**Hand-over after the visit: desktop master arm for subsea pilots**

The customer's pilots steer a six-joint underwater manipulator from a control room. They want a small hand-guided arm on the desk, a scale copy of the big one, so that each joint of the slave follows its own joint on the desk. About 100 a year.

**The slave, which we must match**
- Joint order from the base: swing, shoulder, elbow, wrist pitch, wrist yaw, wrist roll; then the jaws.
- Lengths shoulder–elbow, elbow–pitch and pitch–yaw are as 3 : 1.75 : 1.
- Travel wanted, at least: 210°, 95°, 180°, 180°, 170°, 300°.

**In the pilot's hand**
- Shoulder to tip: 250 to 330 mm.
- Let go anywhere, the arm stays there, with no adjusting in service. Stretched out level, it lifts with 6 N or less at the grip.
- Jaws open and close with 20 N or less, however the grip has turned. One press of 6 N or less freezes the slave. Neither may need a change of hold.

**On the desk**
- Smooth console top, no drilling or clamping. It must not tip in use, yet lift off without tools.
- Foot within a 140 mm circle; at most 190 mm high when parked, and 1.8 kg.
- Dry, heated room.

**Signals**
- USB 2.0 type A, standard HID device, port up to 1.5 m away. Power from that port only: 5 V, 0.75 W.
- Joint angles resolved to 0.1°, at least 50 reports a second. The host stops the slave if reports cease.

**Rough handling it must survive, with its foot held down**
- 20 N on the end of the outstretched grip against any end of travel, or sideways.
- 2 N m wringing the grip.
- 50 N pressed on its tip.

**Our maker** is a small turning and milling shop. Any mould must be simple enough for it to cut itself, and one fitter builds each arm by hand.

## Design

**What the hand and the desk ask**

The arm carries no payload. Its loads are its own weight, the pilot's hand and rough handling. With moving links estimated at 130, 70, 47, 46 and 56 g from shoulder to grip, the level arm puts about 0.50 N m on the shoulder, 0.20 on the elbow and 0.08 on the wrist pitch. Rough handling is much larger: 20 N at the front of the grip, 277.5 mm from the shoulder, is 5.55 N m.

Guiding the arm can put an estimated 1.7 N m of tipping on the base. That, and not strength, decides the foot.

**Choices that shape the arm**

| Question | Considered | Chosen, and why |
|---|---|---|
| Staying on the desk | Weight alone: 1.7 / (0.07 m × 9.81) = 2.5 kg even at the full 140 mm circle | Steel base with a suction pad; weight alone breaks the 1.8 kg limit |
| Staying where left | Counterweight: 0.50 / (9.81 × 0.06 m) = 0.85 kg on a 60 mm tail, for the shoulder alone | Friction in each joint; no added mass |
| Hinge form | Fork: on a Ø26 link, three plies share the 13.5 mm left beside the springs and encoder, about 4.3 mm each after two 0.3 mm gaps | Half-lap: two plies, so the blind pin seat is 6 mm deep |
| Sensing | Potentiometers: nine wires through the shoulder | Hall angle chips on a four-wire bus |
| Jaws | Push buttons: they turn out of reach as the grip rolls | Two squeezable bands round the grip |

**The shortest link sets the scale**

The small knuckles are Ø26. Above the cover seat, 4 mm off centre, come a 4 mm spacer, a 0.8 mm board and a 1.75 mm socket. They end at 10.55 mm, under a roof at 10.8 mm inside a 13 mm radius.

The link from pitch to yaw must hold two such hinges and a joint: 13.5 mm clearance, 2.3 mm to the seam, a 4.7 mm socket, a 2 mm floor and 13.5 mm clearance make 36 mm. The slave's ratio then gives 63 and 108 mm. With 84 mm from yaw axis to tip, the reach is 291 mm.

Flat lap shoulders would stop a small hinge at 92°. Slanted ones let the elbow fold to 121° and the wrist pitch to 137°, so the arm parks with its forearm hanging.

**Friction that needs no screwdriver**

Each hinge has a stainless pin pressed into the thin half, turning in a PTFE-lined bush in the thick half. Disc springs press a phenolic washer between the laps. A screw seats hard on the pin's end, so the pin's length sets the spring height. The springs work on the flat of their curve; by calculation the arm still holds after 0.25 mm of washer wear.

At the shoulder, 242 N × 0.3 × 7.5 mm gives 0.54 N m on the washer; friction on the bush's flange gives most of the rest of the 0.68.

| Axis | Travel | Drag, N m | Own weight, N m | 20 N at the grip, N m |
|---|---|---|---|---|
| Swing | 240° | 0.1 | none on a level desk | 5.55 |
| Shoulder | 110° | 0.68 | 0.50 | 5.55 |
| Elbow | 213° | 0.31 | 0.20 | 3.4 |
| Wrist pitch | 229° | 0.14 | 0.08 | 2.1 |
| Wrist yaw | 191° | 0.14 | below pitch | 1.4 |
| Roll | 340° | 0.02 | nearly balanced | 2 (wringing) |

There are no motors or reducers. Pushed sideways, the Ø7.97 shoulder pin bends at 32 × 5,550 / (π × 7.97³) = 112 MPa, against a yield of about 205 MPa for annealed 316. The hinges stop on their lap shoulders; the elbow's slanted one runs on into the arm tube's spigot. Swing stops on a Ø3 hardened pin at 12.3 mm radius (451 N), roll on a Ø2 pin at 11.5 mm (174 N).

Swing runs on two 6801 bearings, and a 25 N wave spring loads its friction washer. Roll runs on two MF128 bearings with a squeezed O-ring for drag.

**A grip that works whichever way it is held**

Under each rubber band a printed nylon sleeve has two sprung wings with a magnet each. Squeezing brings the magnets nearer to a pair of Hall sensors, whose signals are added. The tip button runs in an acetal ring on two lands, 12 mm over all. It clicks at about 4.2 N, and after 1 mm its plunger lands in the ring, which spares the switch.

**Making a hundred a year**

| Pieces | Material | Process and what it asks |
|---|---|---|
| Links, turret, foot, neck, grip core, middle ring, covers | 6061-T6, black anodised | Turned, milled or both, from bar; round blanks, pockets open to the lap or cover side |
| Roll housing, bearing spacer | 6061-T6 | Turned; both roll bearing seats in one chucking |
| Base | Stainless 304 | Turned and polished, hollowed from below |
| Spindles, hinge pins | Stainless 316 | Turned; each hinge pin's fits cut in one chucking, its flat milled |
| Magnet screws | Brass | Turned |
| Bottom cover, thrust washers | Stainless 304 sheet | Laser cut |
| Friction washers | Phenolic laminate | Cut flat |
| Front ring; button and cap | Acetal; polycarbonate | Turned |
| Band sleeves | PA12 | Powder printed: rings, spine and wings in one |
| Bands; pad | NBR; silicone | Pressed in two-plate moulds the shop can cut |
| Boards | FR4 | Placed and reflowed |

Bearings, bushes, springs, dowels, magnets, screws, connectors and the USB lead are bought. Screws are A2 stainless, to leave the encoder fields alone.

**Four wires through six joints**

Seven plugged leads link the main board, six encoder boards and the grip board. Every lead joins pin 1 to pin 1, so it fits either way round. Ø4.6 holes pass a finished plug. At each hinge and at the roll joint the lead lies in a rolling loop. The hinge loops' radius is about 2.9 mm, which strains a 0.025 mm strand by 0.025 / 5.9 = 0.4%; its flex life is to be tested. Round the swing spindle it lies in a loose coil; limited travel makes a slip ring needless.

**Building and opening it**

The fitter builds from the grip inward: grip, roll joint, neck, wrist, forearm, upper arm. The turret goes onto the base, the boards go in from below, and the shoulder closes last. Set screws seat in drilled dimples and clock each link. One visible screw frees each hinge cover; the shoulder cover also has a set screw in its nose. The pad is bonded only at its hub, so its skirt folds back from the bottom screws. Joint zeros are stored in the main board.

**Check against the brief**

- Joint order, ratio and travel: met; 108 : 63 : 36 is 3 : 1.75 : 1, and the table's travels exceed the 210°, 95°, 180°, 180°, 170° and 300° asked.
- Reach: met, 291 mm within 250 to 330.
- Parked height: met, 90 + 108 × cos 54° + 13 = 166.5 mm of 190.
- Footprint: met; Ø120 base, pad tab reaching 63.5 mm from centre, of 70. Nothing is drilled or clamped.
- Mass: met by estimate. Base and bottom cover 1.0 kg, moving links 0.35 and the rest 0.25 make about 1.6 kg of 1.8; to be weighed.
- Stays where left: to be tested. The shoulder droops if washer friction falls below about 0.2; it would then need stronger disc springs.
- Lifting force: (0.68 + 0.50) / 0.2775 = 4.3 N; to be tested.
- Not tipping: to be tested. Weight gives about 0.9 N m, and the pad 0.27 N m per kPa, so it needs about 3 kPa. A rough or dirty desk defeats it. If a clean, smooth one does too, the pad's hollow and land must be reshaped.
- Lifts off without tools: to be tested; lifting the tab is meant to let air in.
- Jaws: calculated at 8 to 17 N; to be tested, also against the hold that guides the arm. The wings need silicone grease, renewed with each band.
- Freeze: calculated at 4.2 N; force and reach without a change of hold are to be tested.
- Resolution: 360° / 16,384 = 0.022° a step; noise is to be tested.
- Reports: seven devices × 45 bits at 100 kHz take 3.2 ms, ample for 50 a second; to be tested.
- Power: 150 mA × 5 V = 0.75 W, with no slack; to be measured. Any excess must come off the tip's lamp or the main board's clock.
- USB and lead: met, type A, 1.8 m for a port 1.5 m away. The HID reports depend on the main board's software; to be tested.
- Rough handling: the shoulder pin passes the 20 N on paper. At 50 N the plunger bears on 12.8 mm² of acetal, 3.9 MPa against about 65: met. But with the grip square to the outstretched arm at a swing stop, that push puts 50 × 0.207 = 10.4 N m on the shoulder and 208 MPa in its pin, which must become work-hardened 316. The stops and the whole arm are to be tested. A hard sideways push rocks the shoulder by its bush play, about 1 mm at the grip.
- Room: met for dry use only; the joints have no seals beyond bearing shields and close gaps.

design.py (build123d, millimetres) builds the pieces and their assembly, and ends with product, the parts list, where each made piece names the folder of its shop programs. Its other words: bodies: what moves as one, the first standing still; joins: how the copies of a body hold; joints: a tree, each at 0 in the pose drawn; after: joints that move first; holds_by: the pair that keeps a setting, or hand, or load; stops: copies that meet at the end of a range; springs: their two ends; cables: drawn only; order: each copy with the way it comes from, and how far; show: about six seconds of the product at work; bends: pressed aside as the other moves; limbs: a latch, tab or flap that bends as part of its piece; yearly: how many are made in a year; spec: the ratings, loads, sizes and flows of such a product; tools: tool points with their payload; tolerances: datums, sizes and fits that matter, by piece. Part 1 of 3:

FILE: design.py
"""Desktop master arm: six hand-moved axes with friction drag and Hall encoders, two jaw bands and a freeze button."""
import math
from types import SimpleNamespace as Sizes

from build123d import *


# ---- Axes ----------------------------------------------------------------------------------------------------
SHOULDER_HIGH, UPPER_ARM, FOREARM, WRIST = 90, 108, 63, 36
POSE = Sizes(azimuth=-23.5, shoulder=-54, elbow=120, pitch=19, yaw=55, roll=0)  # from the straight, upright arm
RANGE = Sizes(shoulder=(-108, 2.2), elbow=(-92.2, 121.2), pitch=(-92.2, 136.9), yaw=(-95.5, 95.5),  # where the laps' shoulders meet
              azimuth=(-120, 120), roll=(-170, 170))

# ---- Links ---------------------------------------------------------------------------------------------------
LINK_R, KNUCKLE_R, TURRET_R = 13, 17, 20
SEAM, LEAD_IN, FIT = 0.15, 0.3, 0.015  # edge break at a seam, lead-in chamfer, radial play of an H7/g6 spigot
SOCKET_R, SPIGOT_L, SPIGOT_BORE_D, SOCKET_L = 10, 4.5, 14, 4.7
SET_D, SET_L, SET_SUNK, SET_BACK = 2.5, 3, 0.4, 2.5  # set screws, and how far they stand from their seam
SET_ANGLES = (45, 135, 225, 315)
ELBOW_SET_ANGLES = (45, 135, 225)  # the slanted shoulder takes the place of the fourth
DIMPLE_D, SET_TIP_R = 2.75, 0.95  # each set screw seats in a drilled dimple, which clocks the link
TUBE_FROM, TUBE_TO, TUBE_END_WALL = 39, 87, 2  # from the shoulder axis
CONE_FROM, FOREARM_SEAM, WRIST_SEAM, NECK_SEAM = 20, 25.5, 15.8, 17  # each from the hinge before it
CONE_BLEND_R = 15
SHOULDER_SLANT, ELBOW_SLANT, NOTCH_SLANT = 15, 30, 47  # the slanted shoulders let a hinge fold past square
UPPER_SHOULDER_CLEAR, YAW_CLEAR, HEEL_R = 19.5, 15, 6.5
NOTCH_R, NOTCH_STEP, NOTCH_STEP_R = 4, -1, 1.6
FAR = 45  # beyond any knuckle
HEAD_RATIO = 2.24  # an ISO 10642 head against its thread

# ---- Hinges: x along the link, z along the hinge toward its cover --------------------------------------------
LAP, LAP_GAP = 4, 0.3  # the thick half reaches LAP past the link's middle
THIN_FACE = -LAP - LAP_GAP
WASHER_T = 1  # friction washers
WASHER_SEAT, WASHER_PLAY = -LAP - WASHER_T, 0.4  # each lies in a recess of the thin half
LOOP_W, LOOP_FLOOR, LEAD_FLOOR, LEAD_END = 2.3, 2.7, -2.2, 120  # ring groove for the harness loop
RAMP_DEEP, MOUTH_D, MOUTH_DEEP = 4.1, 5, 5.2  # where the harness dives into the thin half
WAY_D, WAY_OUT, WAY_IN = 4.6, (0, -7.1), (-4.2, 5.6)  # harness holes along a link, at y and z; a finished plug passes each
BUS_LIES, TUBE_WAY, TUBE_WAY_D = (-3.6, 4.9), (-1.8, 2.4), 8  # where the harness lies in WAY_IN, and its hole in the tube's end
GROMMET = Sizes(d=4.8, bore=1.1, long=2, past_loop=2.55)  # slit silicone plugs, laid round the threaded harness and pushed into its holes
COVER_WAY = Sizes(ends=(-15, -8), y=-3.7, wide=3, top=7.3)  # the harness's way into a small cover
RISER, RISER_D, RISER_FOOT = (-11.5, -2.2), 5, -1  # harness hole up to the shoulder's encoder, and the z of the hole that feeds it
COVER_GAP, LOBE_R, COVER_SCREW_D, COVER_SCREW_SUNK, COVER_BOSS_R, COVER_CORNER_R = 0.1, 2.5, 2, 0.05, 1.8, 1.3
COVER_SET_Z = 9
DOWEL_D, DOWEL_BOSS_R, COVER_HOLE, DOWEL_HOLE = 2, 2.2, 2.2, 2.05
BUSH = Sizes(bore=8, outside=10, flange=15, wall=1, bend=0.9, lead=0.6, well=15.4)  # PTFE-lined and sold oversize for an H7 seat
PIN_NECK_D, PIN_FLAT, PIN_STEP, THRUST_T, THRUST_PLAY = 7, 2.7, 0.4, 0.8, 0.1  # the flat turns the thrust washer with the pin
MF128 = Sizes(bore=8, outside=12, wide=3.5, flange=13.6, flange_t=0.8, inner=9.3, shield=10.9)
B6801 = Sizes(bore=12, outside=21, wide=5, flange=21, flange_t=0, inner=14.9, shield=18.4)
DISC_14 = Sizes(outside=14, inside=7.2, t=0.35, free=0.8, fitted=0.48, guide=PIN_NECK_D)  # DIN 2093 C, 121 N as fitted
DISC_10 = Sizes(outside=10, inside=5.2, t=0.25, free=0.55, fitted=0.34, guide=5)  # DIN 2093 C, 56 N as fitted
# The pin's length sets each stack of disc springs on the flat of its curve, at 242, 121 and 56 N. With a friction of 0.3 on the washer
# and 0.08 on the bush's flange the drag is 0.68, 0.31 and 0.14 N m; the arm stretched out level asks 0.50, 0.20 and 0.08.
# The drag still holds that when the washer has worn by 0.25 mm, and nothing is adjusted.
SHOULDER_STACK = Sizes(disc=DISC_14, nested=2, series=3)
ELBOW_STACK = Sizes(disc=DISC_14, nested=1, series=2)
WRIST_STACK = Sizes(disc=DISC_10, nested=1, series=3)
SMALL = Sizes(r=LINK_R, clear=13.5, seat=4, cover_screw=-12.4, cover_screw_l=12,
              bush_l=5.5, pin_foot=-11, washer=(11, 16),
              loop_r=10.35, loop_end=-160, drop=(-28, -10), bight=-97.5, ramp=-35, spacer=4, dowel=(5, 8.4), dowel_l=6, dowel_deep=3.5,
              room=(12.1, 5.3, 10.8), relief=(7, 6.3))  # room in the cover: radius, half width, height
BIG = Sizes(r=KNUCKLE_R, clear=17.4, seat=5.5, cover_screw=-16.4, cover_screw_l=16,
            bush_l=7.5, pin_foot=-14, washer=(12, 18),
            loop_r=13.6, loop_end=-152, drop=(-34, -20), bight=-86, ramp=-30, spacer=6, dowel=(12.7, 0), dowel_l=10, dowel_deep=4,
            room=(15.3, 7, 14.3), relief=(8.5, 9.8))
PRESS, SLIP, RUN, BOND = 0.03, 0.01, 0.03, 0.02  # on the diameter: a pin tight in its half, free in ball bearings, running in a bush; a seat for retaining compound

# ---- Encoders ------------------------------------------------------------------------------------------------
MAGNET_D, MAGNET_T, MAGNET_SUNK, GLUE_GAP = 6, 2, 1.7, 0.05  # magnetised across the diameter
HEAD_D, HEAD_T, SHANK_D, SHANK_PITCH, SHANK_L, SHANK_HOLE = 13, 2.5, 3, 0.5, 5, 6  # magnet screw
SHANK_RELIEF = (2.3, 1.1)  # diameter and width
SPANNER_D, SPANNER_R, SPANNER_DEEP = 1.5, 4.8, 1.5  # holes for a pin driver
BOARD_T, BOARD_HALF, BOARD_EAR_R, BOARD_HOLE = 0.8, (6.2, 5.05), 1.8, 1.8
BOARD_SCREWS, BOARD_SCREW_D, BOARD_THREAD = ((9.4, 2.9), (-9.4, 2.9)), 1.6, 3.8
SPACER_D = 3
BUS = Sizes(wide=5.4, back=1.1, front=1.3, high=1.75, plug=(3.7, 1.3), plug_out=1.3)  # JST SUR, 4 ways at 0.8 mm
USB = Sizes(wide=7, back=1.7, front=2.6, high=2.9, plug=(5.9, 2.2), plug_out=2)  # JST SH, 5 ways at 1 mm
BUS_AT, BUS_PITCH, PLUG_GRIP = (2.3, -1.4), 0.8, 0.04
BUS_D, WIRE_D = 1, 0.35  # a taped bundle of four high-flex 32 AWG wires, and one of them

# ---- Base and turret: z from the desk ------------------------------------------------------------------------
BASE_R, PAD_T, RIM_TOP, BASE_TOP, BASE_FLAT_R, DOME_R = 60, 0.8, 3.1, 26, 25, 68
PAD_R, PAD_LAND_R, PAD_HUB_R, PAD_HOLLOW, PAD_TAB = 59.7, 47, 38, 0.4, (10, 63.5, 75)  # a suction cup; its tab's width, reach and angle
LID_Z = 1.4  # the cup's hub is bonded to the bottom cover at this height
LID_R, LID_T, LID_PLAY, LID_SCREW_R, LID_SCREW_D, LID_SCREW_L = 48, 2, 0.2, 44, 2.5, 6
LID_HOLE, LID_THREAD, MAIN_THREAD, FOOT_THREAD = 2.9, 5, 4.2, 4.8
MAIN_SCREW_D, FOOT_SCREW_D, FOOT_HOLE, FLANGE_SCREW_D, FLANGE_HOLE, FLANGE_SCREW_SUNK = 2, 3, 3.4, 3, 3.4, 0.1
BAY_R, BAY_TOP, WELL_R, WELL_TOP = 41, 12.5, 19.3, 20
REGISTER_R, REGISTER_L, FOOT_SCREW_R, FOOT_SCREW_L = 12, 4, 16, 10
FOOT_SCREW_ANGLES, LID_SCREW_ANGLES = (0, 120, 240), (30, 150, 270)
MAIN_R, MAIN_T, MAIN_SCREW_R, MAIN_SCREW_L, MAIN_HOLE, MAIN_USB_AT, MAIN_WAY, MAIN_WAY_D = 24.5, 1.6, 21.6, 5, 2.2, 20.5, (-8.4, BUS_AT[1]), 5
LEAD_D, LEAD_Z, SLEEVE_D, LEAD_SLOT_TOP, SLEEVE_SPAN, PLUG_AT = 3, 6.1, 6, 8.8, (38.6, 60), 105
LEAD_SLOT_W = SLEEVE_D + 0.2
FOOT_TOP, TURRET_WAIST, TURRET_TOP, TURRET_GAP, TURRET_SET_Z, WAIST_R = 31, 48, 66.4, 0.2, 36.3, 80
FOOT_SPIGOT_R, FOOT_SPIGOT_TOP, FOOT_ROOM_R, FOOT_FLOOR, FOOT_WAY, FOOT_CENTRE_D = 17, 39, 12.2, 27.3, (8.3, -BUS_AT[1]), 9.6
COLLAR_R, COLLAR_TOP = 18.5, 33.2  # round the ends of the foot screws' holes
FLANGE_R, FLANGE_T, FLANGE_SCREW_R, FLANGE_SCREW_L, FLANGE_THREAD, PILOT_L = 15, 5, 10.5, 10, 6, 1.5
AZIMUTH_STOP, AZIMUTH_WASHER = Sizes(d=3, long=8, r=12.3), (20, 30)
STOP_PLAY, STOP_GROOVE_DEEP = 0.2, 2.4  # arc grooves for the hardened stop pins of azimuth and roll
LIP_R, LIP_T, BEARING_SPACER_L, WAVE_H, SHIM_T = 9.5, 3, 3, 0.8, 0.5
CLIP_12 = Sizes(groove=11.5, wide=1.1, t=1, back=1.8, lug=3.3, hole=1.7)  # DIN 471
CLIP_6 = Sizes(groove=5.7, wide=0.8, t=0.7, back=1.3, lug=2.7, hole=1.2)  # DIN 471
SPINDLE_END, SPINDLE_BORE_D, SPINDLE_FLOOR, WINDOW_Z = 34.6, 9, 36, 38.6
NOSE_R, NOSE_END = 4.5, 20.3  # the spindle's nose carries its magnet through the foot, to an encoder that is reached from the bay
FOOT_BOTTOM = BASE_TOP - REGISTER_L
KNUCKLE_FOOT = TURRET_TOP + TURRET_GAP
AZIMUTH_FACE = KNUCKLE_FOOT - FLANGE_T - WASHER_T
UPPER_BEARING = AZIMUTH_FACE - LIP_T - B6801.wide
LOWER_BEARING = UPPER_BEARING - BEARING_SPACER_L - B6801.wide
CLIP_TOP = LOWER_BEARING - WAVE_H - SHIM_T

# ---- Grip: z along it, from the front of the neck ------------------------------------------------------------
NECK_L, GRIP_R, ROLL_GAP, RING_T = 18.8, 16.5, 0.3, 1.4
NECK_SCREW_Z, NECK_SCREW_SEAT, NECK_SCREW_BORE, NECK_SCREW_L = -1.6, 14.5, 3.5, 4
NECK_THREAD, ROLL_STOP, ROLL_STOP_DEEP = 3.4, Sizes(d=2, long=6, r=11.5), 4
NECK_ROOM_R, HOUSING_R, HOUSING_L, BOSS_R, BOSS_L, ROLL_WELL = 12.4, 13.3, 7.2, 7.5, 3.7, (14.2, 2.5)
ROLL_WAY, ORING = (-9.9, BUS_AT[1]), (7.6, 2.4)  # the greased O-ring is squeezed 16%
ROLL_SHIM = (10, 1)  # behind the inner ring; picked to leave up to 0.05 of end play when the magnet screw seats on the spindle
CORE_R, CORE_STEP, CORE_LOOP, CORE_SEAT, CORE_FLOOR, CORE_BORE_R = 12, (13.5, 3.5), (9.8, 6.8), (7, 3.5), 10.5, 9.5
CORE_WAY, CORE_THREAD, CORE_PITCH, RING_THREAD_L, SLOT_W = (0, 7.1), 20, 1, 5.7, 1.8
ROLL_BIGHT = 310  # where the harness's loop turns back in the core, at the middle of the roll
BAND_L, BAND_END_R, BAND_CROWN_R, MIDDLE_T = 15.7, 16.3, 17.6, 1.6
FLUTES, FLUTE_ROOT_R, FLUTE_ANGLE, FLUTE_PHASE = 22, 16.6, 112, (4, 12)
SLEEVE_R, SLEEVE_PLAY, SLEEVE_RINGS, SLIT, SPINE, SPLIT = 15, 0.2, (3, 1.6), 0.7, 7, 5
# Each wing is stiff at its root and bends at a scalloped waist; an eccentric bore tapers the rest, and gives its tip room to travel.
# The wings carry a film of silicone grease with PTFE, so that their tips slide under the band; its dry ends keep it from turning
# The jaws are commanded at 1.6 mT from a pair of sensors. With the rubber, of 55 Shore A, that takes 8 to 17 N whichever way
# the band is pinched, above the pinch that guides the arm; a harder squeeze lands the wings on the core.
WING_BORE_R, WING_BORE_Y, WING_SWING = 12.7, 1.1, 6.2
WING_WAIST = Sizes(t=1.3, r=6, angle=-15)  # its thickness, the scallop's radius, and its place from the board's plane
SLEEVE_RING_R, SLEEVE_SHORT = 15.3, 0.3  # the band is stretched over the sleeve's end rings, and alone is nipped lengthwise
BAND_STRETCH, BAND_NIP = 0.04, 0.3  # on the radius, over the wings; and on the length, between the rings
BAND_MAGNET, BAND_MAGNET_AT, BAND_MAGNET_ANGLES = (4, 1), 10.6, (25, 155)
KEY, KEYWAY = Sizes(wide=3.9, top=11.05), Sizes(wide=4, floor=10.9)  # along each sleeve's spine, and in the core
FRONT_L, FRONT_EDGE_R, RECESS_R, RECESS_L = 4.2, 3.3, 11.5, 1.7
RING_RELIEF, RING_BOSS_R = (18.6, 1.6), 4.5  # diameter and width of the thread's relief; the boss that lengthens the guide
STEM_R, STEM_IN_CAP = 4.75, 3
GUIDE_L, GUIDE_R, GUIDE_PLAY, STEM_COLLAR, STEM_LAND = 12, 3, 0.05, 0.8, 2.3  # the plunger runs on a land at each end of its guide
BUTTON_STROKE, BUTTON_PAD, BUTTON_SLACK = 1, (6, 1.5), 0.2  # a clear pad presses the switch, and takes the rest of the stroke
BUTTON_SPRING = Sizes(d=8, wire=0.5, turns=4.5, free=9.5, fitted=5, room=8.6)  # 2.3 N at rest; with the switch, the button clicks at 4.2 N
CUSHION = Sizes(bore=8.6, d=18, t=2, nip=0.4)  # a silicone washer, stretched over the boss, that holds the grip board down on the core's floor
CAP_GAP, CAP_L, CAP_R, CAP_EDGE_R, CAP_FACE_R, CAP_LIP_R, DISH_R, DISH_DEEP = 1.9, 7.4, 14.4, 1.4, 10.7, 1.2, 9.5, 1
GRIP_BOARD_W, GRIP_BOARD_T, GRIP_BUS_AT, GRIP_NOTCH = 23.8, 1.6, 2.2, (10.6, 11.6)  # the middle ring centres it; start and width of its notch
SWITCH = Sizes(deep=3.5, wide=4.7, high=1.65, knob=(1, 2.6, 1), travel=0.3)  # Panasonic EVQPU, side push
BAND_MAGNET_R = SLEEVE_R - BAND_MAGNET[1]
AFT_BAND = ROLL_GAP + RING_T
FORWARD_BAND = AFT_BAND + BAND_L + MIDDLE_T
FRONT = FORWARD_BAND + BAND_L
RING_BACK = FRONT - RING_THREAD_L
REAR_BEARING = ROLL_WELL[1] - HOUSING_L - MF128.flange_t
FRONT_BEARING = BOSS_L + MF128.flange_t
GUIDE_FRONT = FRONT + FRONT_L - RECESS_L
GUIDE_BACK, STEM_SHOULDER = GUIDE_FRONT - GUIDE_L, GUIDE_FRONT - STEM_LAND
SPRING_FLOOR, STEM_CLIP = STEM_SHOULDER - BUTTON_SPRING.fitted, GUIDE_BACK - CLIP_6.t
STEM_BACK = STEM_CLIP - STEM_COLLAR
GRIP_BOARD_L = RING_BACK - CUSHION.t + CUSHION.nip - CORE_FLOOR
SWITCH_AT = STEM_BACK - BUTTON_PAD[1] - BUTTON_SLACK - SWITCH.knob[0] - SWITCH.deep / 2 - CORE_FLOOR
SENSORS_AT = (AFT_BAND + BAND_MAGNET_AT - CORE_FLOOR, FRONT - BAND_MAGNET_AT - CORE_FLOOR)  # along the board, each pair level with its band's magnets
CAP_BACK = FRONT + FRONT_L + CAP_GAP


# ---- Turned profiles: (place along the axis, radius), with a third value where an arc leads to the point -----
def polar(r, angle):
    return r * math.cos(math.radians(angle)), r * math.sin(math.radians(angle))


def blend(before, corner, after, r):
    """Rounds a convex corner of an outside profile."""
    a, b = (Vector(*before) - Vector(*corner)).normalized(), (Vector(*after) - Vector(*corner)).normalized()
    reach = r / math.tan(math.radians(a.get_angle(b) / 2))
    return [tuple(Vector(*corner) + a * reach)[:2], (*tuple(Vector(*corner) + b * reach)[:2], r)]


def spigot(seam):
    """From a link's seam to the end of its spigot."""
    r, end = SOCKET_R - FIT, seam + SPIGOT_L
    return [(seam - SEAM, LINK_R), (seam, LINK_R - SEAM), (seam, r), (end - LEAD_IN, r), (end, r - LEAD_IN)]


def bore(mouth, floor, r):
    """A flat-bottomed bore with its lead-in, from the mouth inward."""
    return [(mouth, r + LEAD_IN), (mouth + math.copysign(LEAD_IN, floor - mouth), r), (floor, r), (floor, 0)]


def socket_blank(seam):
    return Sizes(outside=[(seam, LINK_R - SEAM), (seam + SEAM, LINK_R), (LINK_R, LINK_R)], back=bore(seam, seam + SOCKET_L, SOCKET_R), front=[])


def spigot_blank(start, seam, floor):
    return Sizes(outside=start + spigot(seam), back=[], front=[], floor=floor)


def flange_top(h):
    return h.bush_l - LAP


def pin_top(h, stack):
    """Above the bush's flange lie the thrust washer and the disc springs; the magnet screw seats on the pin's end."""
    return flange_top(h) + THRUST_T + stack.series * (stack.disc.fitted + (stack.nested - 1) * stack.disc.t)


def pin_blank(h, stack):
    seat, journal, neck, guide = (BUSH.bore + PRESS) / 2, (BUSH.bore - RUN) / 2, PIN_NECK_D / 2, stack.disc.guide / 2
    step, under_springs, top = flange_top(h) - PIN_STEP, flange_top(h) + THRUST_T - LEAD_IN, pin_top(h, stack)
    thinner = [(under_springs, neck), (under_springs, guide)] if guide < neck else []
    return Sizes(outside=[(h.pin_foot, seat - LEAD_IN), (h.pin_foot + 2 * LEAD_IN, seat), (WASHER_SEAT, seat), (WASHER_SEAT + LEAD_IN, journal), (step - SEAM, journal), (step, journal - SEAM),
                          (step, neck), *thinner, (top - SEAM, guide), (top, guide - SEAM)], back=[], front=[])


BASE = Sizes(outside=[(PAD_T, BASE_R - LEAD_IN), (PAD_T + LEAD_IN, BASE_R), (RIM_TOP, BASE_R), (BASE_TOP, BASE_FLAT_R, DOME_R)],
             back=bore(PAD_T, LID_Z + LID_T, LID_R + LID_PLAY)[:3] + [(LID_Z + LID_T, BAY_R), (BAY_TOP, BAY_R), (BAY_TOP, WELL_R), (WELL_TOP, WELL_R), (WELL_TOP, REGISTER_R)],
             front=bore(BASE_TOP, WELL_TOP, REGISTER_R)[:2])
PAD = Sizes(outside=[(0, PAD_R), (PAD_T, PAD_R), (PAD_T, PAD_LAND_R), (LID_Z, PAD_HUB_R)], back=[(0, PAD_LAND_R), (PAD_HOLLOW, PAD_HUB_R), (PAD_HOLLOW, 0)], front=[])
FOOT = Sizes(outside=[(FOOT_BOTTOM, REGISTER_R - FIT - LEAD_IN), (FOOT_BOTTOM + LEAD_IN, REGISTER_R - FIT), (BASE_TOP, REGISTER_R - FIT), (BASE_TOP, TURRET_R - SEAM),
                      (BASE_TOP + SEAM, TURRET_R), (FOOT_TOP - SEAM, TURRET_R), (FOOT_TOP, TURRET_R - SEAM), (FOOT_TOP, COLLAR_R), (COLLAR_TOP, COLLAR_R), (COLLAR_TOP, FOOT_SPIGOT_R - FIT),
                      (FOOT_SPIGOT_TOP - LEAD_IN, FOOT_SPIGOT_R - FIT), (FOOT_SPIGOT_TOP, FOOT_SPIGOT_R - FIT - LEAD_IN)],
             back=[(FOOT_BOTTOM, FOOT_CENTRE_D / 2)], front=bore(FOOT_SPIGOT_TOP, FOOT_FLOOR, FOOT_ROOM_R)[:3] + [(FOOT_FLOOR, FOOT_CENTRE_D / 2)])
TURRET = Sizes(outside=[(FOOT_TOP, TURRET_R - SEAM), (FOOT_TOP + SEAM, TURRET_R), *blend((FOOT_TOP, TURRET_R), (TURRET_WAIST, TURRET_R), (TURRET_TOP, KNUCKLE_R), WAIST_R), (TURRET_TOP, KNUCKLE_R)],
               back=bore(FOOT_TOP, COLLAR_TOP + LEAD_IN, COLLAR_R + SEAM)[:3] + bore(COLLAR_TOP + LEAD_IN, LOWER_BEARING - LEAD_IN, FOOT_SPIGOT_R)[:3]
               + bore(LOWER_BEARING - LEAD_IN, AZIMUTH_FACE - LIP_T, (B6801.outside + BOND) / 2)[:3] + [(AZIMUTH_FACE - LIP_T, LIP_R)],
               front=bore(TURRET_TOP, AZIMUTH_FACE, FLANGE_R + LEAD_IN)[:3] + [(AZIMUTH_FACE, LIP_R)])
SPINDLE_R, CLIP_LOW = (B6801.bore - SLIP) / 2, CLIP_TOP - CLIP_12.t
SPINDLE = Sizes(outside=[(NOSE_END, NOSE_R - LEAD_IN), (NOSE_END + LEAD_IN, NOSE_R), (SPINDLE_END - (SPINDLE_R - NOSE_R), NOSE_R), (SPINDLE_END, SPINDLE_R),
                         (KNUCKLE_FOOT - FLANGE_T, SPINDLE_R), (KNUCKLE_FOOT - FLANGE_T, FLANGE_R - SEAM),
                         (KNUCKLE_FOOT - FLANGE_T + SEAM, FLANGE_R), (KNUCKLE_FOOT - SEAM, FLANGE_R), (KNUCKLE_FOOT, FLANGE_R - SEAM), (KNUCKLE_FOOT, B6801.bore / 2 - FIT),
                         (KNUCKLE_FOOT + PILOT_L - LEAD_IN, B6801.bore / 2 - FIT), (KNUCKLE_FOOT + PILOT_L, B6801.bore / 2 - FIT - LEAD_IN)],
                back=bore(NOSE_END, NOSE_END + MAGNET_SUNK, (MAGNET_D + GLUE_GAP) / 2), front=bore(KNUCKLE_FOOT + PILOT_L, SPINDLE_FLOOR, SPINDLE_BORE_D / 2))
BEARING_SPACER = Sizes(outside=[(0, B6801.outside / 2 - 2 * FIT - LEAD_IN), (LEAD_IN, B6801.outside / 2 - 2 * FIT), (BEARING_SPACER_L - LEAD_IN, B6801.outside / 2 - 2 * FIT), (BEARING_SPACER_L, B6801.outside / 2 - 2 * FIT - LEAD_IN)],
                       back=[(0, B6801.shield / 2)], front=[(BEARING_SPACER_L, B6801.shield / 2)])
KNUCKLE_BACK = KNUCKLE_FOOT - SHOULDER_HIGH
LOWER_SHOULDER = Sizes(outside=[(KNUCKLE_BACK, KNUCKLE_R - SEAM), (KNUCKLE_BACK + SEAM, KNUCKLE_R), (KNUCKLE_R, KNUCKLE_R)], back=bore(KNUCKLE_BACK, KNUCKLE_BACK + PILOT_L + LEAD_IN, B6801.bore / 2), front=[])
UPPER_SHOULDER = spigot_blank([(-KNUCKLE_R, KNUCKLE_R), *blend((0, KNUCKLE_R), (CONE_FROM, KNUCKLE_R), (TUBE_FROM - SEAM, LINK_R), CONE_BLEND_R)], TUBE_FROM, UPPER_SHOULDER_CLEAR + 4.5)
TUBE_L = TUBE_TO - TUBE_FROM
TUBE = Sizes(outside=[(0, LINK_R - SEAM), (SEAM, LINK_R)] + spigot(TUBE_L), back=bore(0, TUBE_L - TUBE_END_WALL - 2, SOCKET_R), front=[])
UPPER_ELBOW = socket_blank(TUBE_TO - UPPER_ARM)
LOWER_ELBOW = spigot_blank([(-LINK_R, LINK_R)], FOREARM_SEAM, FOREARM_SEAM - 3.5)
FOREARM_BLANK = socket_blank(FOREARM_SEAM - FOREARM)
PITCH_HALF = spigot_blank([(-LINK_R, LINK_R)], WRIST_SEAM, SMALL.clear + 1.2)
YAW_HALF = socket_blank(WRIST_SEAM - WRIST)
YAW_KNUCKLE = spigot_blank([(-LINK_R, LINK_R)], NECK_SEAM, YAW_CLEAR + 1.2)
SHOULDER_PIN, ELBOW_PIN, WRIST_PIN = pin_blank(BIG, SHOULDER_STACK), pin_blank(SMALL, ELBOW_STACK), pin_blank(SMALL, WRIST_STACK)
MAGNET_SCREW = Sizes(outside=[(-SHANK_L, SHANK_D / 2 - 0.4), (0.4 - SHANK_L, SHANK_D / 2), (0, SHANK_D / 2), (0, HEAD_D / 2), (HEAD_T - LEAD_IN, HEAD_D / 2), (HEAD_T, HEAD_D / 2 - LEAD_IN)],
                     back=[], front=bore(HEAD_T, HEAD_T - MAGNET_SUNK, (MAGNET_D + GLUE_GAP) / 2))
NECK = Sizes(outside=[(-NECK_L, LINK_R - SEAM), (SEAM - NECK_L, LINK_R), (-SEAM, GRIP_R), (0, GRIP_R - SEAM)], back=bore(-NECK_L, SOCKET_L - NECK_L, SOCKET_R)[:3],
             front=bore(0, -HOUSING_L, HOUSING_R)[:3] + bore(-HOUSING_L, SOCKET_L - NECK_L, NECK_ROOM_R)[:3])
HOUSING = Sizes(outside=[(-HOUSING_L, HOUSING_R - FIT - LEAD_IN), (LEAD_IN - HOUSING_L, HOUSING_R - FIT), (0, HOUSING_R - FIT), (0, BOSS_R), (BOSS_L - LEAD_IN, BOSS_R), (BOSS_L, BOSS_R - LEAD_IN)],
                back=bore(-HOUSING_L, ROLL_WELL[1] - HOUSING_L, ROLL_WELL[0] / 2)[:3] + bore(ROLL_WELL[1] - HOUSING_L, 0, (MF128.outside + BOND) / 2)[:2], front=bore(BOSS_L, 0, (MF128.outside + BOND) / 2)[:2])
ROLL_SEAT_R, ROLL_JOURNAL_R, ROLL_END = (CORE_SEAT[0] + PRESS) / 2, (MF128.bore - SLIP) / 2, REAR_BEARING - ROLL_SHIM[1]
ROLL_SPINDLE = Sizes(outside=[(ROLL_END, ROLL_JOURNAL_R - LEAD_IN), (ROLL_END + LEAD_IN, ROLL_JOURNAL_R), (FRONT_BEARING, ROLL_JOURNAL_R), (FRONT_BEARING, MF128.inner / 2), (CORE_LOOP[1], MF128.inner / 2),
                              (CORE_LOOP[1], ROLL_SEAT_R), (CORE_LOOP[1] + CORE_SEAT[1] - LEAD_IN, ROLL_SEAT_R), (CORE_LOOP[1] + CORE_SEAT[1], ROLL_SEAT_R - SEAM)], back=[], front=[])
CORE_THREAD_END = RING_BACK - CORE_PITCH
CORE = Sizes(outside=[(ROLL_GAP, GRIP_R - SEAM), (ROLL_GAP + SEAM, GRIP_R), (AFT_BAND - SEAM, GRIP_R), (AFT_BAND, GRIP_R - SEAM), (AFT_BAND, CORE_STEP[0]), (CORE_STEP[1] - LEAD_IN, CORE_STEP[0]),
                      (CORE_STEP[1] - LEAD_IN, CORE_R), (FRONT - LEAD_IN, CORE_R), (FRONT, CORE_R - LEAD_IN)],
             back=[(ROLL_GAP, CORE_LOOP[0] + SEAM), (ROLL_GAP + SEAM, CORE_LOOP[0]), (CORE_LOOP[1], CORE_LOOP[0])] + bore(CORE_LOOP[1], CORE_FLOOR, CORE_SEAT[0] / 2)[:2],
             front=[(FRONT, CORE_THREAD / 2), (CORE_THREAD_END, CORE_THREAD / 2), (CORE_THREAD_END, CORE_BORE_R), (CORE_FLOOR, CORE_BORE_R), (CORE_FLOOR, CORE_SEAT[0] / 2)])
MIDDLE_RING = Sizes(outside=[(0, GRIP_R - SEAM), (SEAM, GRIP_R), (MIDDLE_T - SEAM, GRIP_R), (MIDDLE_T, GRIP_R - SEAM)], back=[(0, CORE_R + 0.05)], front=[(MIDDLE_T, CORE_R + 0.05)])
FRONT_RING = Sizes(outside=[(GUIDE_BACK, RING_BOSS_R - LEAD_IN), (GUIDE_BACK + LEAD_IN, RING_BOSS_R), (RING_BACK, RING_BOSS_R), (RING_BACK, CORE_THREAD / 2 - 0.6), (RING_BACK + 0.6, CORE_THREAD / 2),
                            (FRONT, CORE_THREAD / 2), (FRONT, GRIP_R - SEAM), (FRONT + SEAM, GRIP_R), (FRONT + FRONT_L - FRONT_EDGE_R, GRIP_R), (FRONT + FRONT_L, GRIP_R - FRONT_EDGE_R, FRONT_EDGE_R)],
                   back=[(GUIDE_BACK, GUIDE_R + GUIDE_PLAY)],
                   front=bore(FRONT + FRONT_L, GUIDE_FRONT, RECESS_R)[:3] + [(GUIDE_FRONT, STEM_R + GUIDE_PLAY + SEAM), (GUIDE_FRONT - SEAM, STEM_R + GUIDE_PLAY), (STEM_SHOULDER - BUTTON_STROKE, STEM_R + GUIDE_PLAY),
                         (STEM_SHOULDER - BUTTON_STROKE, BUTTON_SPRING.room / 2), (SPRING_FLOOR, BUTTON_SPRING.room / 2), (SPRING_FLOOR, GUIDE_R + GUIDE_PLAY)])
PLUNGER = Sizes(outside=[(STEM_BACK, GUIDE_R - SEAM), (STEM_BACK + SEAM, GUIDE_R), (STEM_SHOULDER, GUIDE_R), (STEM_SHOULDER, STEM_R),
                         (CAP_BACK + STEM_IN_CAP - LEAD_IN, STEM_R), (CAP_BACK + STEM_IN_CAP, STEM_R - LEAD_IN)], back=[], front=[])
CAP_CORNERS = [(CAP_BACK, 0), (CAP_BACK, CAP_R), (CAP_BACK + CAP_L, CAP_FACE_R), (CAP_BACK + CAP_L, 0)]
CAP_HEEL, CAP_FLANK = blend(*CAP_CORNERS[:3], CAP_EDGE_R)
CAP = Sizes(outside=[CAP_HEEL, (CAP_BACK + CAP_EDGE_R, CAP_HEEL[1] + CAP_EDGE_R, CAP_EDGE_R), CAP_FLANK, *blend(*CAP_CORNERS[1:], CAP_LIP_R)],
            back=bore(CAP_BACK, CAP_BACK + STEM_IN_CAP, STEM_R + GLUE_GAP / 2), front=[(CAP_BACK + CAP_L, DISH_R), (CAP_BACK + CAP_L - DISH_DEEP, 0, -(DISH_R**2 + DISH_DEEP**2) / 2 / DISH_DEEP)])


# ---- Sketches and features that several pieces share ---------------------------------------------------------
def half_section(blank, plane):
    """Outside from back to front, then the front hollow from its mouth inward, then the back hollow outward."""
    front = blank.front or [(blank.outside[-1][0], 0)]
    back = blank.back[::-1] or [(blank.outside[0][0], 0)]
    points = blank.outside + front + back
    with BuildSketch(plane) as sketch:
        with BuildLine():
            for a, b in zip(points, points[1:] + points[:1]):
                if len(b) > 2:
                    RadiusArc(a[:2], b[:2], b[2])
                else:
                    Line(a[:2], b[:2])
        make_face()
    return sketch.sketch


def turn(blank, axis=Axis.Z):
    revolve(half_section(blank, Plane.XY if axis == Axis.X else Plane.ZX), axis)


def pocket(sketch, low, high):
    extrude(sketch.moved(Pos(0, 0, low)), high - low, dir=(0, 0, 1), mode=Mode.SUBTRACT)


def drill(at, along, d, deep, point=False, mouth=0.0, over=0.0):
    """A hole, flat or with a 118 degree point; mouth: its countersink's diameter; over: how far it starts above `at`."""
    sink = [(-over, mouth / 2 + over), ((mouth - d) / 2, d / 2)] if mouth else [(-over, d / 2)]
    tip = [(deep + d / 2 / math.tan(math.radians(59)), 0)] if point else []
    plane = Plane(at, z_dir=along)
    section = half_section(Sizes(outside=sink + [(deep, d / 2)], back=[], front=tip), Plane(at, x_dir=plane.z_dir, z_dir=plane.y_dir))
    revolve(section, Axis(at, along), mode=Mode.SUBTRACT)


def groove(d, low, high):
    """A turned groove about z, down to diameter d."""
    revolve(half_section(Sizes(outside=[(low, d / 2 + 1), (high, d / 2 + 1)], back=[(low, d / 2)], front=[(high, d / 2)]), Plane.ZX), Axis.Z, mode=Mode.SUBTRACT)


def radial(axis, place, r, angle):
    """A point at radius r on a turned piece, and the way from there toward the axis."""
    u, v = polar(1, angle)
    return ((place, r * u, r * v), (0, -u, -v)) if axis == Axis.X else ((r * u, r * v, place), (-u, -v, 0))


def set_screw_holes(axis, place, r=LINK_R, inside=SOCKET_R, angles=SET_ANGLES):
    for angle in angles:
        drill(*radial(axis, place, r, angle), SET_D, r - inside + 0.3, over=1)


def dimple_depth(r, inside):
    """How deep the drill's full diameter goes for the set screw's tip to seat in its cone."""
    return SET_SUNK + SET_L - (r - inside) - (DIMPLE_D / 2 - SET_TIP_R) / math.tan(math.radians(59))


def dimples(axis, place, r=LINK_R, inside=SOCKET_R, angles=SET_ANGLES):
    for angle in angles:
        drill(*radial(axis, place, inside + 1, angle), DIMPLE_D, dimple_depth(r, inside) + 1, point=True)


def arc_slot(r, span, width):
    with BuildSketch() as sketch:
        with BuildLine():
            for side in (-1, 1):
                CenterArc((0, 0), r + side * width / 2, span[0], span[1] - span[0])
            CenterArc(polar(r, span[0]), width / 2, span[0] + 180, 180)
            CenterArc(polar(r, span[1]), width / 2, span[1], 180)
        make_face()
    return sketch.sketch


def stop_arc(pin, span):
    """The groove in which a stop pin that stands on +y sweeps just this span."""
    short = math.degrees(STOP_PLAY / 2 / pin.r)
    return arc_slot(pin.r, (90 + span[0] + short, 90 + span[1] - short), pin.d + STOP_PLAY)


def nose_waste(r, way, heel=0.0):
    """What is cut off a tongue's end, which points along x (way 1) or against it (way -1). A heel leaves one corner nearly square."""
    with BuildSketch() as sketch:
        with Locations((way * (r + 2) / 2, 0)):
            Rectangle(r + 2, 2 * r + 4)
        Circle(r, mode=Mode.SUBTRACT)
        if heel:
            with BuildSketch(mode=Mode.SUBTRACT) as corner:
                Polygon((0, 0), (way * r, 0), (way * r, r), (0, r), align=None)
                fillet(corner.vertices().sort_by_distance((way * r, r, 0))[0], heel)
    return sketch.sketch


def lap_shoulder(clear, way, slant=0.0, side=1):
    """The shoulder at a tongue's root, flat and slanted on one side, drawn with the waste on its left."""
    crease = clear * math.tan(math.radians(slant / 2))
    slanted = [(clear, -crease), (clear + (FAR / 2 + crease) * math.tan(math.radians(slant)), FAR / 2)] if slant else [(clear, FAR / 2)]
    return [(-way * x, side * y) for x, y in [(clear, -FAR / 2), *slanted]][:: -way * side]


def lap_waste(clear, way, slant=0.0, side=1):
    """What is cut away beside a tongue."""
    shoulder = lap_shoulder(clear, way, slant, side)
    with BuildSketch() as sketch:
        Polygon(*shoulder, (way * FAR / 2, shoulder[-1][1]), (way * FAR / 2, shoulder[0][1]), align=None)
    return sketch.sketch


def cover_outline(h, gap=0.0):
    """A disc about the hinge, drawn out to a lobe round the cover screw."""
    flank = 180 - math.degrees(math.acos((h.r - LOBE_R) / -h.cover_screw))
    (x0, y0), (x1, y1) = polar(h.r + gap, flank), polar(LOBE_R + gap, flank)
    with BuildSketch() as sketch:
        with BuildLine():
            ThreePointArc((x0, -y0), (h.r + gap, 0), (x0, y0))
            Line((x0, y0), (h.cover_screw + x1, y1))
            ThreePointArc((h.cover_screw + x1, y1), (h.cover_screw - LOBE_R - gap, 0), (h.cover_screw + x1, -y1))
            Line((h.cover_screw + x1, -y1), (x0, -y0))
        make_face()
    return sketch.sketch


def notch_waste(disc, root_r):
    """The forearm's notch: between its slanted face and the hinge's disc, with a round root."""
    slope = math.tan(math.radians(NOTCH_SLANT))
    on_face = lambda y: (-SMALL.clear / math.cos(math.radians(NOTCH_SLANT)) - y * slope, y)
    with BuildSketch() as sketch:
        Polygon(on_face(LINK_R + 3), on_face(-LINK_R / 2), (0, -LINK_R / 2), (0, LINK_R + 3), align=None)
        add(disc, mode=Mode.SUBTRACT)
        centre = notch_root(disc, root_r)
        normal = Vector(*polar(1, 180 + NOTCH_SLANT))
        touch = disc.wire().closest_points(Vertex(*centre))[0]
        Polygon(*[tuple(p)[:2] for p in (centre + normal * (root_r + 1), Vector(-FAR, -FAR), Vector(1, -FAR), Vector(1, 0), touch + (touch - centre) * 0.1, centre)], align=None, mode=Mode.SUBTRACT)
        with Locations(centre):
            Circle(root_r)
    return sketch.sketch


def notch_root(disc, root_r):
    """The centre of the circle that touches both the slanted face and the disc."""
    normal, along = Vector(*polar(1, 180 + NOTCH_SLANT)), Vector(*polar(1, 90 + NOTCH_SLANT))
    near, far = 0, FAR / 2
    for _ in range(40):
        centre = normal * (SMALL.clear - root_r) + along * (near + far) / 2
        near, far = (near, (near + far) / 2) if disc.distance_to(centre) > root_r else ((near + far) / 2, far)
    return centre


def disc_of(r):
    with BuildSketch() as sketch:
        Circle(r)
    return sketch.sketch


def ramp(h):
    """Where the harness leaves the ring groove for the hole along the thin half."""
    return arc_slot(h.loop_r, (h.ramp, 0), LOOP_W)


def cover_room(h):
    """The hollow in a cover, round its bosses."""
    reach, half, _ = h.room
    with BuildSketch() as sketch:
        Circle(reach)
        Rectangle(2 * FAR, 2 * half, mode=Mode.INTERSECT)
        if h is BIG:
            with Locations((h.dowel[0] + h.r / 2, 0)):
                SlotCenterToCenter(h.r, 2 * DOWEL_BOSS_R, mode=Mode.SUBTRACT)
        with Locations((h.cover_screw - h.r / 2, 0)):
            SlotCenterToCenter(h.r, 2 * COVER_BOSS_R, mode=Mode.SUBTRACT)
        fillet([v for v in sketch.vertices() if abs(math.hypot(v.X, v.Y) - reach) < 1e-4 and abs(v.Y) > 0.1], COVER_CORNER_R)
    return sketch.sketch


def thick_half(h, slant=0.0, side=1):
    """The half of a hinge that holds bush, harness loop, encoder and cover."""
    down, up = (0, 0, -1), (0, 0, 1)
    pocket(nose_waste(h.r, 1), -h.r - 1, h.r + 1)
    pocket(lap_waste(h.clear, 1, slant, side), -h.r - 1, -LAP)
    pocket(cover_outline(h, COVER_GAP), h.seat, h.r + 1)
    flange_seat = flange_top(h) - BUSH.wall
    drill((0, 0, h.seat), down, BUSH.well, h.seat - flange_seat)
    drill((0, 0, flange_seat), down, BUSH.outside, h.r, mouth=BUSH.outside + 2 * BUSH.bend)
    drill((0, 0, -LAP), up, BUSH.outside, 1, mouth=BUSH.outside + 2 * SEAM)
    pocket(arc_slot(h.loop_r, (h.loop_end, LEAD_END), LOOP_W), -LAP, LEAD_FLOOR)
    pocket(arc_slot(h.loop_r, (h.loop_end, h.drop[1]), LOOP_W), -LAP, LOOP_FLOOR)
    pocket(arc_slot(h.loop_r, h.drop, LOOP_W), 0, h.seat)
    drill((*h.dowel, h.seat), down, DOWEL_D + BOND, h.dowel_deep)
    drill((h.cover_screw, 0, h.seat), down, COVER_SCREW_D, cover_thread(h))
    for x, y in BOARD_SCREWS:
        drill((x, y, h.seat), down, BOARD_SCREW_D, BOARD_THREAD)


def cover_thread(h):
    return h.seat - (h.r - COVER_SCREW_SUNK - h.cover_screw_l) + 0.6


def thin_half(h, blank, clear, slant=0.0, side=1, heel=0.0):
    """The half of a hinge that holds the pin; its outside stays whole."""
    pocket(nose_waste(h.r, -1, heel), -h.r - 1, h.r + 1)
    pocket(lap_waste(clear, -1, slant, side), THIN_FACE, h.r + 1)
    drill((0, 0, THIN_FACE), (0, 0, -1), h.washer[1] + WASHER_PLAY, THIN_FACE - WASHER_SEAT)
    drill((0, 0, WASHER_SEAT), (0, 0, -1), BUSH.bore, WASHER_SEAT - h.pin_foot, mouth=BUSH.bore + 2 * LEAD_IN)
    pocket(ramp(h), THIN_FACE - RAMP_DEEP, THIN_FACE)
    drill((h.loop_r, 0, THIN_FACE), (0, 0, -1), MOUTH_D, MOUTH_DEEP)
    end = blank.outside[-1][0]
    drill((end, *WAY_OUT), (-1, 0, 0), WAY_D, end - h.loop_r)
    drill((end, 0, 0), (-1, 0, 0), SPIGOT_BORE_D, end - blank.floor)
    dimples(Axis.X, end - SPIGOT_L + SET_BACK)


def socket_end(blank, angles=SET_ANGLES):
    """Set screws and the harness hole at the back of a small thick half."""
    seam, floor = blank.back[0][0], blank.back[-1][0]
    set_screw_holes(Axis.X, seam + SET_BACK, angles=angles)
    drill((floor, *WAY_IN), (1, 0, 0), WAY_D, -floor - SMALL.loop_r, point=True)


def cover_blank(h):
    return Sizes(outside=[(h.cover_screw - LOBE_R - 0.5, h.r), (h.r + 0.5, h.r)], back=[], front=[])


def dowel_socket(h):
    return h.dowel_l - h.dowel_deep + 0.3


def cover(h):
    turn(cover_blank(h), Axis.X)
    extrude(cover_outline(h).moved(Pos(0, 0, h.seat)), h.r, dir=(0, 0, 1), mode=Mode.INTERSECT)
    pocket(cover_room(h), h.seat, h.room[2])
    drill((0, 0, h.seat), (0, 0, 1), 2 * h.relief[0], h.relief[1] - h.seat)
    drill((*h.dowel, h.seat), (0, 0, 1), DOWEL_HOLE, dowel_socket(h))
    drill((h.cover_screw, 0, h.r - COVER_SCREW_SUNK), (0, 0, -1), COVER_HOLE, h.r, mouth=HEAD_RATIO * COVER_SCREW_D, over=0.2)


def washer_outline(size, split=0.0):
    """A friction washer, split on +y if a stop pin passes it."""
    with BuildSketch() as sketch:
        Circle(size[1] / 2)
        Circle(size[0] / 2, mode=Mode.SUBTRACT)
        if split:
            Rectangle(split, size[1], align=(Align.CENTER, Align.MIN), mode=Mode.SUBTRACT)
    return sketch.sketch


# ---- Made pieces: base and turret ----------------------------------------------------------------------------
def lead_slot():
    with BuildSketch() as sketch:
        with Locations((0, (BAY_R + BASE_R) / 2)):
            Rectangle(LEAD_SLOT_W, BASE_R - BAY_R + 2 * SLEEVE_D)
    return sketch.sketch


def make_base():
    with BuildPart() as base:
        turn(BASE)
        pocket(lead_slot(), 0, LEAD_SLOT_TOP)
        for angle in FOOT_SCREW_ANGLES:
            drill((*polar(FOOT_SCREW_R, angle), WELL_TOP), (0, 0, 1), FOOT_HOLE, BASE_TOP)
        for angle in LID_SCREW_ANGLES:
            drill((*polar(LID_SCREW_R, angle), LID_Z + LID_T), (0, 0, 1), LID_SCREW_D, LID_THREAD)
            drill((*polar(MAIN_SCREW_R, angle), BAY_TOP), (0, 0, 1), MAIN_SCREW_D, MAIN_THREAD)
    return base.part


def make_base_pad():
    """A shallow suction cup, bonded by its hub alone. The base stands on its land, and lifting the tab lets the air in."""
    wide, reach, angle = PAD_TAB
    with BuildPart() as pad:
        turn(PAD)
        with BuildSketch():
            with PolarLocations(reach - wide / 2, 1, angle):
                Circle(wide / 2)
        extrude(amount=PAD_T)
    return pad.part


def lid_outline():
    with BuildSketch() as sketch:
        Circle(LID_R)
        with Locations(*[polar(LID_SCREW_R, angle) for angle in LID_SCREW_ANGLES]):
            Circle(LID_HOLE / 2, mode=Mode.SUBTRACT)
    return sketch.sketch


def make_bottom_cover():
    with BuildPart() as lid:
        extrude(lid_outline(), LID_T)
        for angle in LID_SCREW_ANGLES:
            drill((*polar(LID_SCREW_R, angle), 0), (0, 0, 1), LID_HOLE, LID_T, mouth=HEAD_RATIO * LID_SCREW_D)
    return lid.part


def make_turret_foot():
    with BuildPart() as foot:
        turn(FOOT)
        dimples(Axis.Z, TURRET_SET_Z, TURRET_R, FOOT_SPIGOT_R)
        for angle in FOOT_SCREW_ANGLES:
            drill((*polar(FOOT_SCREW_R, angle), BASE_TOP), (0, 0, 1), FOOT_SCREW_D, FOOT_THREAD)
        for x, y in BOARD_SCREWS:
            drill((x, -y, FOOT_FLOOR), (0, 0, -1), BOARD_SCREW_D, FOOT_TOP)
        drill((*FOOT_WAY, FOOT_FLOOR), (0, 0, -1), WAY_D, FOOT_TOP)
    return foot.part


def azimuth_stop_arc():
    return stop_arc(AZIMUTH_STOP, RANGE.azimuth)


def make_turret():
    with BuildPart() as turret:
        turn(TURRET)
        set_screw_holes(Axis.Z, TURRET_SET_Z, TURRET_R, FOOT_SPIGOT_R)
        pocket(azimuth_stop_arc(), AZIMUTH_FACE - STOP_GROOVE_DEEP, AZIMUTH_FACE)
    return turret.part


def make_azimuth_spindle():
    with BuildPart() as spindle:
        turn(SPINDLE)
        groove(CLIP_12.groove, CLIP_LOW, CLIP_LOW + CLIP_12.wide)  # for a DIN 471 circlip, 12 x 1
        drill((SPINDLE_R + 1, 0, WINDOW_Z), (-1, 0, 0), WAY_D, SPINDLE_R)
        drill((0, AZIMUTH_STOP.r, KNUCKLE_FOOT), (0, 0, -1), AZIMUTH_STOP.d + BOND, FLANGE_T)
        for side in (-1, 1):
            drill((side * FLANGE_SCREW_R, 0, KNUCKLE_FOOT - FLANGE_T + FLANGE_SCREW_SUNK), (0, 0, 1), FLANGE_HOLE, FLANGE_T, mouth=HEAD_RATIO * FLANGE_SCREW_D, over=FLANGE_SCREW_SUNK)
    return spindle.part


def make_bearing_spacer():
    with BuildPart() as spacer:
        turn(BEARING_SPACER)
    return spacer.part


def azimuth_washer_outline():
    return washer_outline(AZIMUTH_WASHER, AZIMUTH_STOP.d + STOP_PLAY)


def make_azimuth_friction_washer():
    with BuildPart() as washer:
        extrude(azimuth_washer_outline(), WASHER_T)
    return washer.part

# ---- Made pieces: the links ----------------------------------------------------------------------------------
def make_lower_shoulder_knuckle():
    with BuildPart() as knuckle:
        turn(LOWER_SHOULDER, Axis.X)
        thick_half(BIG, SHOULDER_SLANT, -1)
        drill((KNUCKLE_BACK, RISER[1], RISER_FOOT), (1, 0, 0), WAY_D, RISER[0] - KNUCKLE_BACK, point=True)
        drill((*RISER, BIG.seat), (0, 0, -1), RISER_D, BIG.seat - RISER_FOOT + WAY_D / 3)
        for side in (-1, 1):
            drill((KNUCKLE_BACK, side * FLANGE_SCREW_R, 0), (1, 0, 0), FLANGE_SCREW_D, FLANGE_THREAD)
    return knuckle.part


def make_upper_shoulder_knuckle():
    with BuildPart() as knuckle:
        turn(UPPER_SHOULDER, Axis.X)
        thin_half(BIG, UPPER_SHOULDER, UPPER_SHOULDER_CLEAR, SHOULDER_SLANT, -1, HEEL_R)
    return knuckle.part


def make_shoulder_cover():
    with BuildPart() as part:
        cover(BIG)
        drill((BIG.r, 0, COVER_SET_Z), (-1, 0, 0), SET_D, BIG.r - BIG.dowel[0] + DOWEL_BOSS_R, over=1)  # its set screw locks on the dowel
    return part.part


def tube_relief():
    """The elbow's slanted shoulder runs on through the tube's spigot."""
    return lap_waste(SMALL.clear, 1, ELBOW_SLANT).moved(Pos(UPPER_ARM - TUBE_FROM, 0, 0))


def make_upper_arm_tube():
    with BuildPart() as tube:
        turn(TUBE, Axis.X)
        set_screw_holes(Axis.X, SET_BACK)
        dimples(Axis.X, TUBE_L + SET_BACK, angles=ELBOW_SET_ANGLES)
        drill((TUBE_L + SPIGOT_L, *TUBE_WAY), (-1, 0, 0), TUBE_WAY_D, LINK_R)
        pocket(tube_relief(), -LINK_R - 1, -LAP)
    return tube.part


def make_upper_elbow_knuckle():
    with BuildPart() as knuckle:
        turn(UPPER_ELBOW, Axis.X)
        thick_half(SMALL, ELBOW_SLANT)
        socket_end(UPPER_ELBOW, ELBOW_SET_ANGLES)
    return knuckle.part


def make_lower_elbow_knuckle():
    with BuildPart() as knuckle:
        turn(LOWER_ELBOW, Axis.X)
        thin_half(SMALL, LOWER_ELBOW, SMALL.clear, ELBOW_SLANT)
    return knuckle.part


def forearm_notches():
    """Through the whole forearm, and deeper on the wrist's side."""
    return notch_waste(cover_outline(SMALL), NOTCH_R), notch_waste(disc_of(LINK_R), NOTCH_STEP_R)


def make_forearm():
    with BuildPart() as forearm:
        turn(FOREARM_BLANK, Axis.X)
        thick_half(SMALL, NOTCH_SLANT)
        through, deeper = forearm_notches()
        pocket(through, -LINK_R - 1, LINK_R + 1)
        pocket(deeper, -LINK_R - 1, NOTCH_STEP)
        socket_end(FOREARM_BLANK)
    return forearm.part


def make_wrist_pitch_half():
    with BuildPart() as half:
        turn(PITCH_HALF, Axis.X)
        thin_half(SMALL, PITCH_HALF, SMALL.clear)
    return half.part


def make_wrist_yaw_half():
    with BuildPart() as half:
        turn(YAW_HALF, Axis.X)
        thick_half(SMALL)
        socket_end(YAW_HALF)
    return half.part


def make_yaw_knuckle():
    with BuildPart() as knuckle:
        turn(YAW_KNUCKLE, Axis.X)
        thin_half(SMALL, YAW_KNUCKLE, YAW_CLEAR)
    return knuckle.part


def cover_way():
    with BuildSketch() as sketch:
        SlotCenterPoint((sum(COVER_WAY.ends) / 2, COVER_WAY.y), (COVER_WAY.ends[0], COVER_WAY.y), COVER_WAY.wide)
    return sketch.sketch


def make_joint_cover():
    with BuildPart() as part:
        cover(SMALL)
        pocket(cover_way(), SMALL.seat, COVER_WAY.top)
    return part.part


def hinge_pin(h, blank):
    """Pressed into the thin half; its neck has a flat for the thrust washer, and a thread for the magnet screw."""
    top = blank.outside[-1][0]
    turn(blank)
    with Locations((PIN_FLAT, 0, flange_top(h) - PIN_STEP)):
        Box(BUSH.bore, BUSH.bore, BUSH.bore, align=(Align.MIN, Align.CENTER, Align.MIN), mode=Mode.SUBTRACT)
    drill((0, 0, top), (0, 0, -1), SHANK_D, SHANK_HOLE)


def make_shoulder_pin():
    with BuildPart() as pin:
        hinge_pin(BIG, SHOULDER_PIN)
    return pin.part


def make_elbow_pin():
    with BuildPart() as pin:
        hinge_pin(SMALL, ELBOW_PIN)
    return pin.part


def make_wrist_pin():
    with BuildPart() as pin:
        hinge_pin(SMALL, WRIST_PIN)
    return pin.part


def thrust_washer_outline():
    with BuildSketch() as sketch:
        Circle(BUSH.flange / 2)
        with BuildSketch(mode=Mode.SUBTRACT):
            Circle(PIN_NECK_D / 2 + THRUST_PLAY)
            with Locations((PIN_FLAT + THRUST_PLAY, 0)):
                Rectangle(BUSH.bore, BUSH.bore, align=(Align.MIN, Align.CENTER), mode=Mode.SUBTRACT)
    return sketch.sketch


def make_thrust_washer():
    """It turns with the pin, and runs on the bush's flange under the disc springs."""
    with BuildPart() as washer:
        extrude(thrust_washer_outline(), THRUST_T)
    return washer.part


def make_friction_washer():
    with BuildPart() as washer:
        extrude(washer_outline(SMALL.washer), WASHER_T)
    return washer.part


def make_shoulder_friction_washer():
    with BuildPart() as washer:
        extrude(washer_outline(BIG.washer), WASHER_T)
    return washer.part


def make_magnet_screw():
    """Screwed down hard on the end of its pin, it closes the stack of disc springs and carries the encoder's magnet."""
    with BuildPart() as screw:
        turn(MAGNET_SCREW)
        groove(SHANK_RELIEF[0], -SHANK_RELIEF[1], 0)
        for side in (-1, 1):
            drill((side * SPANNER_R, 0, HEAD_T), (0, 0, -1), SPANNER_D, SPANNER_DEEP, point=True)
    return screw.part


# ---- Made pieces: the grip -----------------------------------------------------------------------------------
def make_neck():
    with BuildPart() as neck:
        turn(NECK)
        set_screw_holes(Axis.Z, SET_BACK - NECK_L)
        for angle in SET_ANGLES:
            at, way = radial(Axis.Z, NECK_SCREW_Z, NECK_SCREW_SEAT, angle)
            drill(at, way, BOARD_HOLE, 2)
            drill(at, [-v for v in way], NECK_SCREW_BORE, 3)
    return neck.part


def make_roll_housing():
    with BuildPart() as housing:
        turn(HOUSING)
        drill((*ROLL_WAY, 0), (0, 0, -1), WAY_D, HOUSING_L)
        drill((0, ROLL_STOP.r, 0), (0, 0, -1), ROLL_STOP.d + BOND, ROLL_STOP_DEEP)
        for x, y in BOARD_SCREWS:
            drill((x, y, -HOUSING_L), (0, 0, 1), BOARD_SCREW_D, BOARD_THREAD)
        for angle in SET_ANGLES:
            drill(*radial(Axis.Z, NECK_SCREW_Z, HOUSING_R, angle), BOARD_SCREW_D, NECK_THREAD)
    return housing.part


def make_roll_spindle():
    with BuildPart() as spindle:
        turn(ROLL_SPINDLE)
        drill((0, 0, ROLL_END), (0, 0, 1), SHANK_D, SHANK_HOLE)
    return spindle.part


def roll_stop_arc():
    return stop_arc(ROLL_STOP, RANGE.roll)


def keyway():
    """Seen from outside, along the core from the first key to beyond the front."""
    with BuildSketch() as sketch:
        start = AFT_BAND + SLEEVE_RINGS[0] + SLIT
        SlotCenterPoint((FRONT, 0), (start, 0), KEYWAY.wide)
    return sketch.sketch


def make_grip_core():
    with BuildPart() as core:
        turn(CORE)
        pocket(roll_stop_arc(), ROLL_GAP, STOP_GROOVE_DEEP)
        drill((*CORE_WAY, CORE_LOOP[1]), (0, 0, 1), WAY_D, CORE_FLOOR - CORE_LOOP[1])
        with Locations((0, 0, CORE_FLOOR)):  # slots for the board
            Box(2 * GRIP_R, SLOT_W, FRONT, align=(Align.CENTER, Align.CENTER, Align.MIN), mode=Mode.SUBTRACT)
        extrude(Plane((0, -KEYWAY.floor, 0), x_dir=(0, 0, 1), z_dir=(0, -1, 0)) * keyway(), GRIP_R, mode=Mode.SUBTRACT)
    return core.part
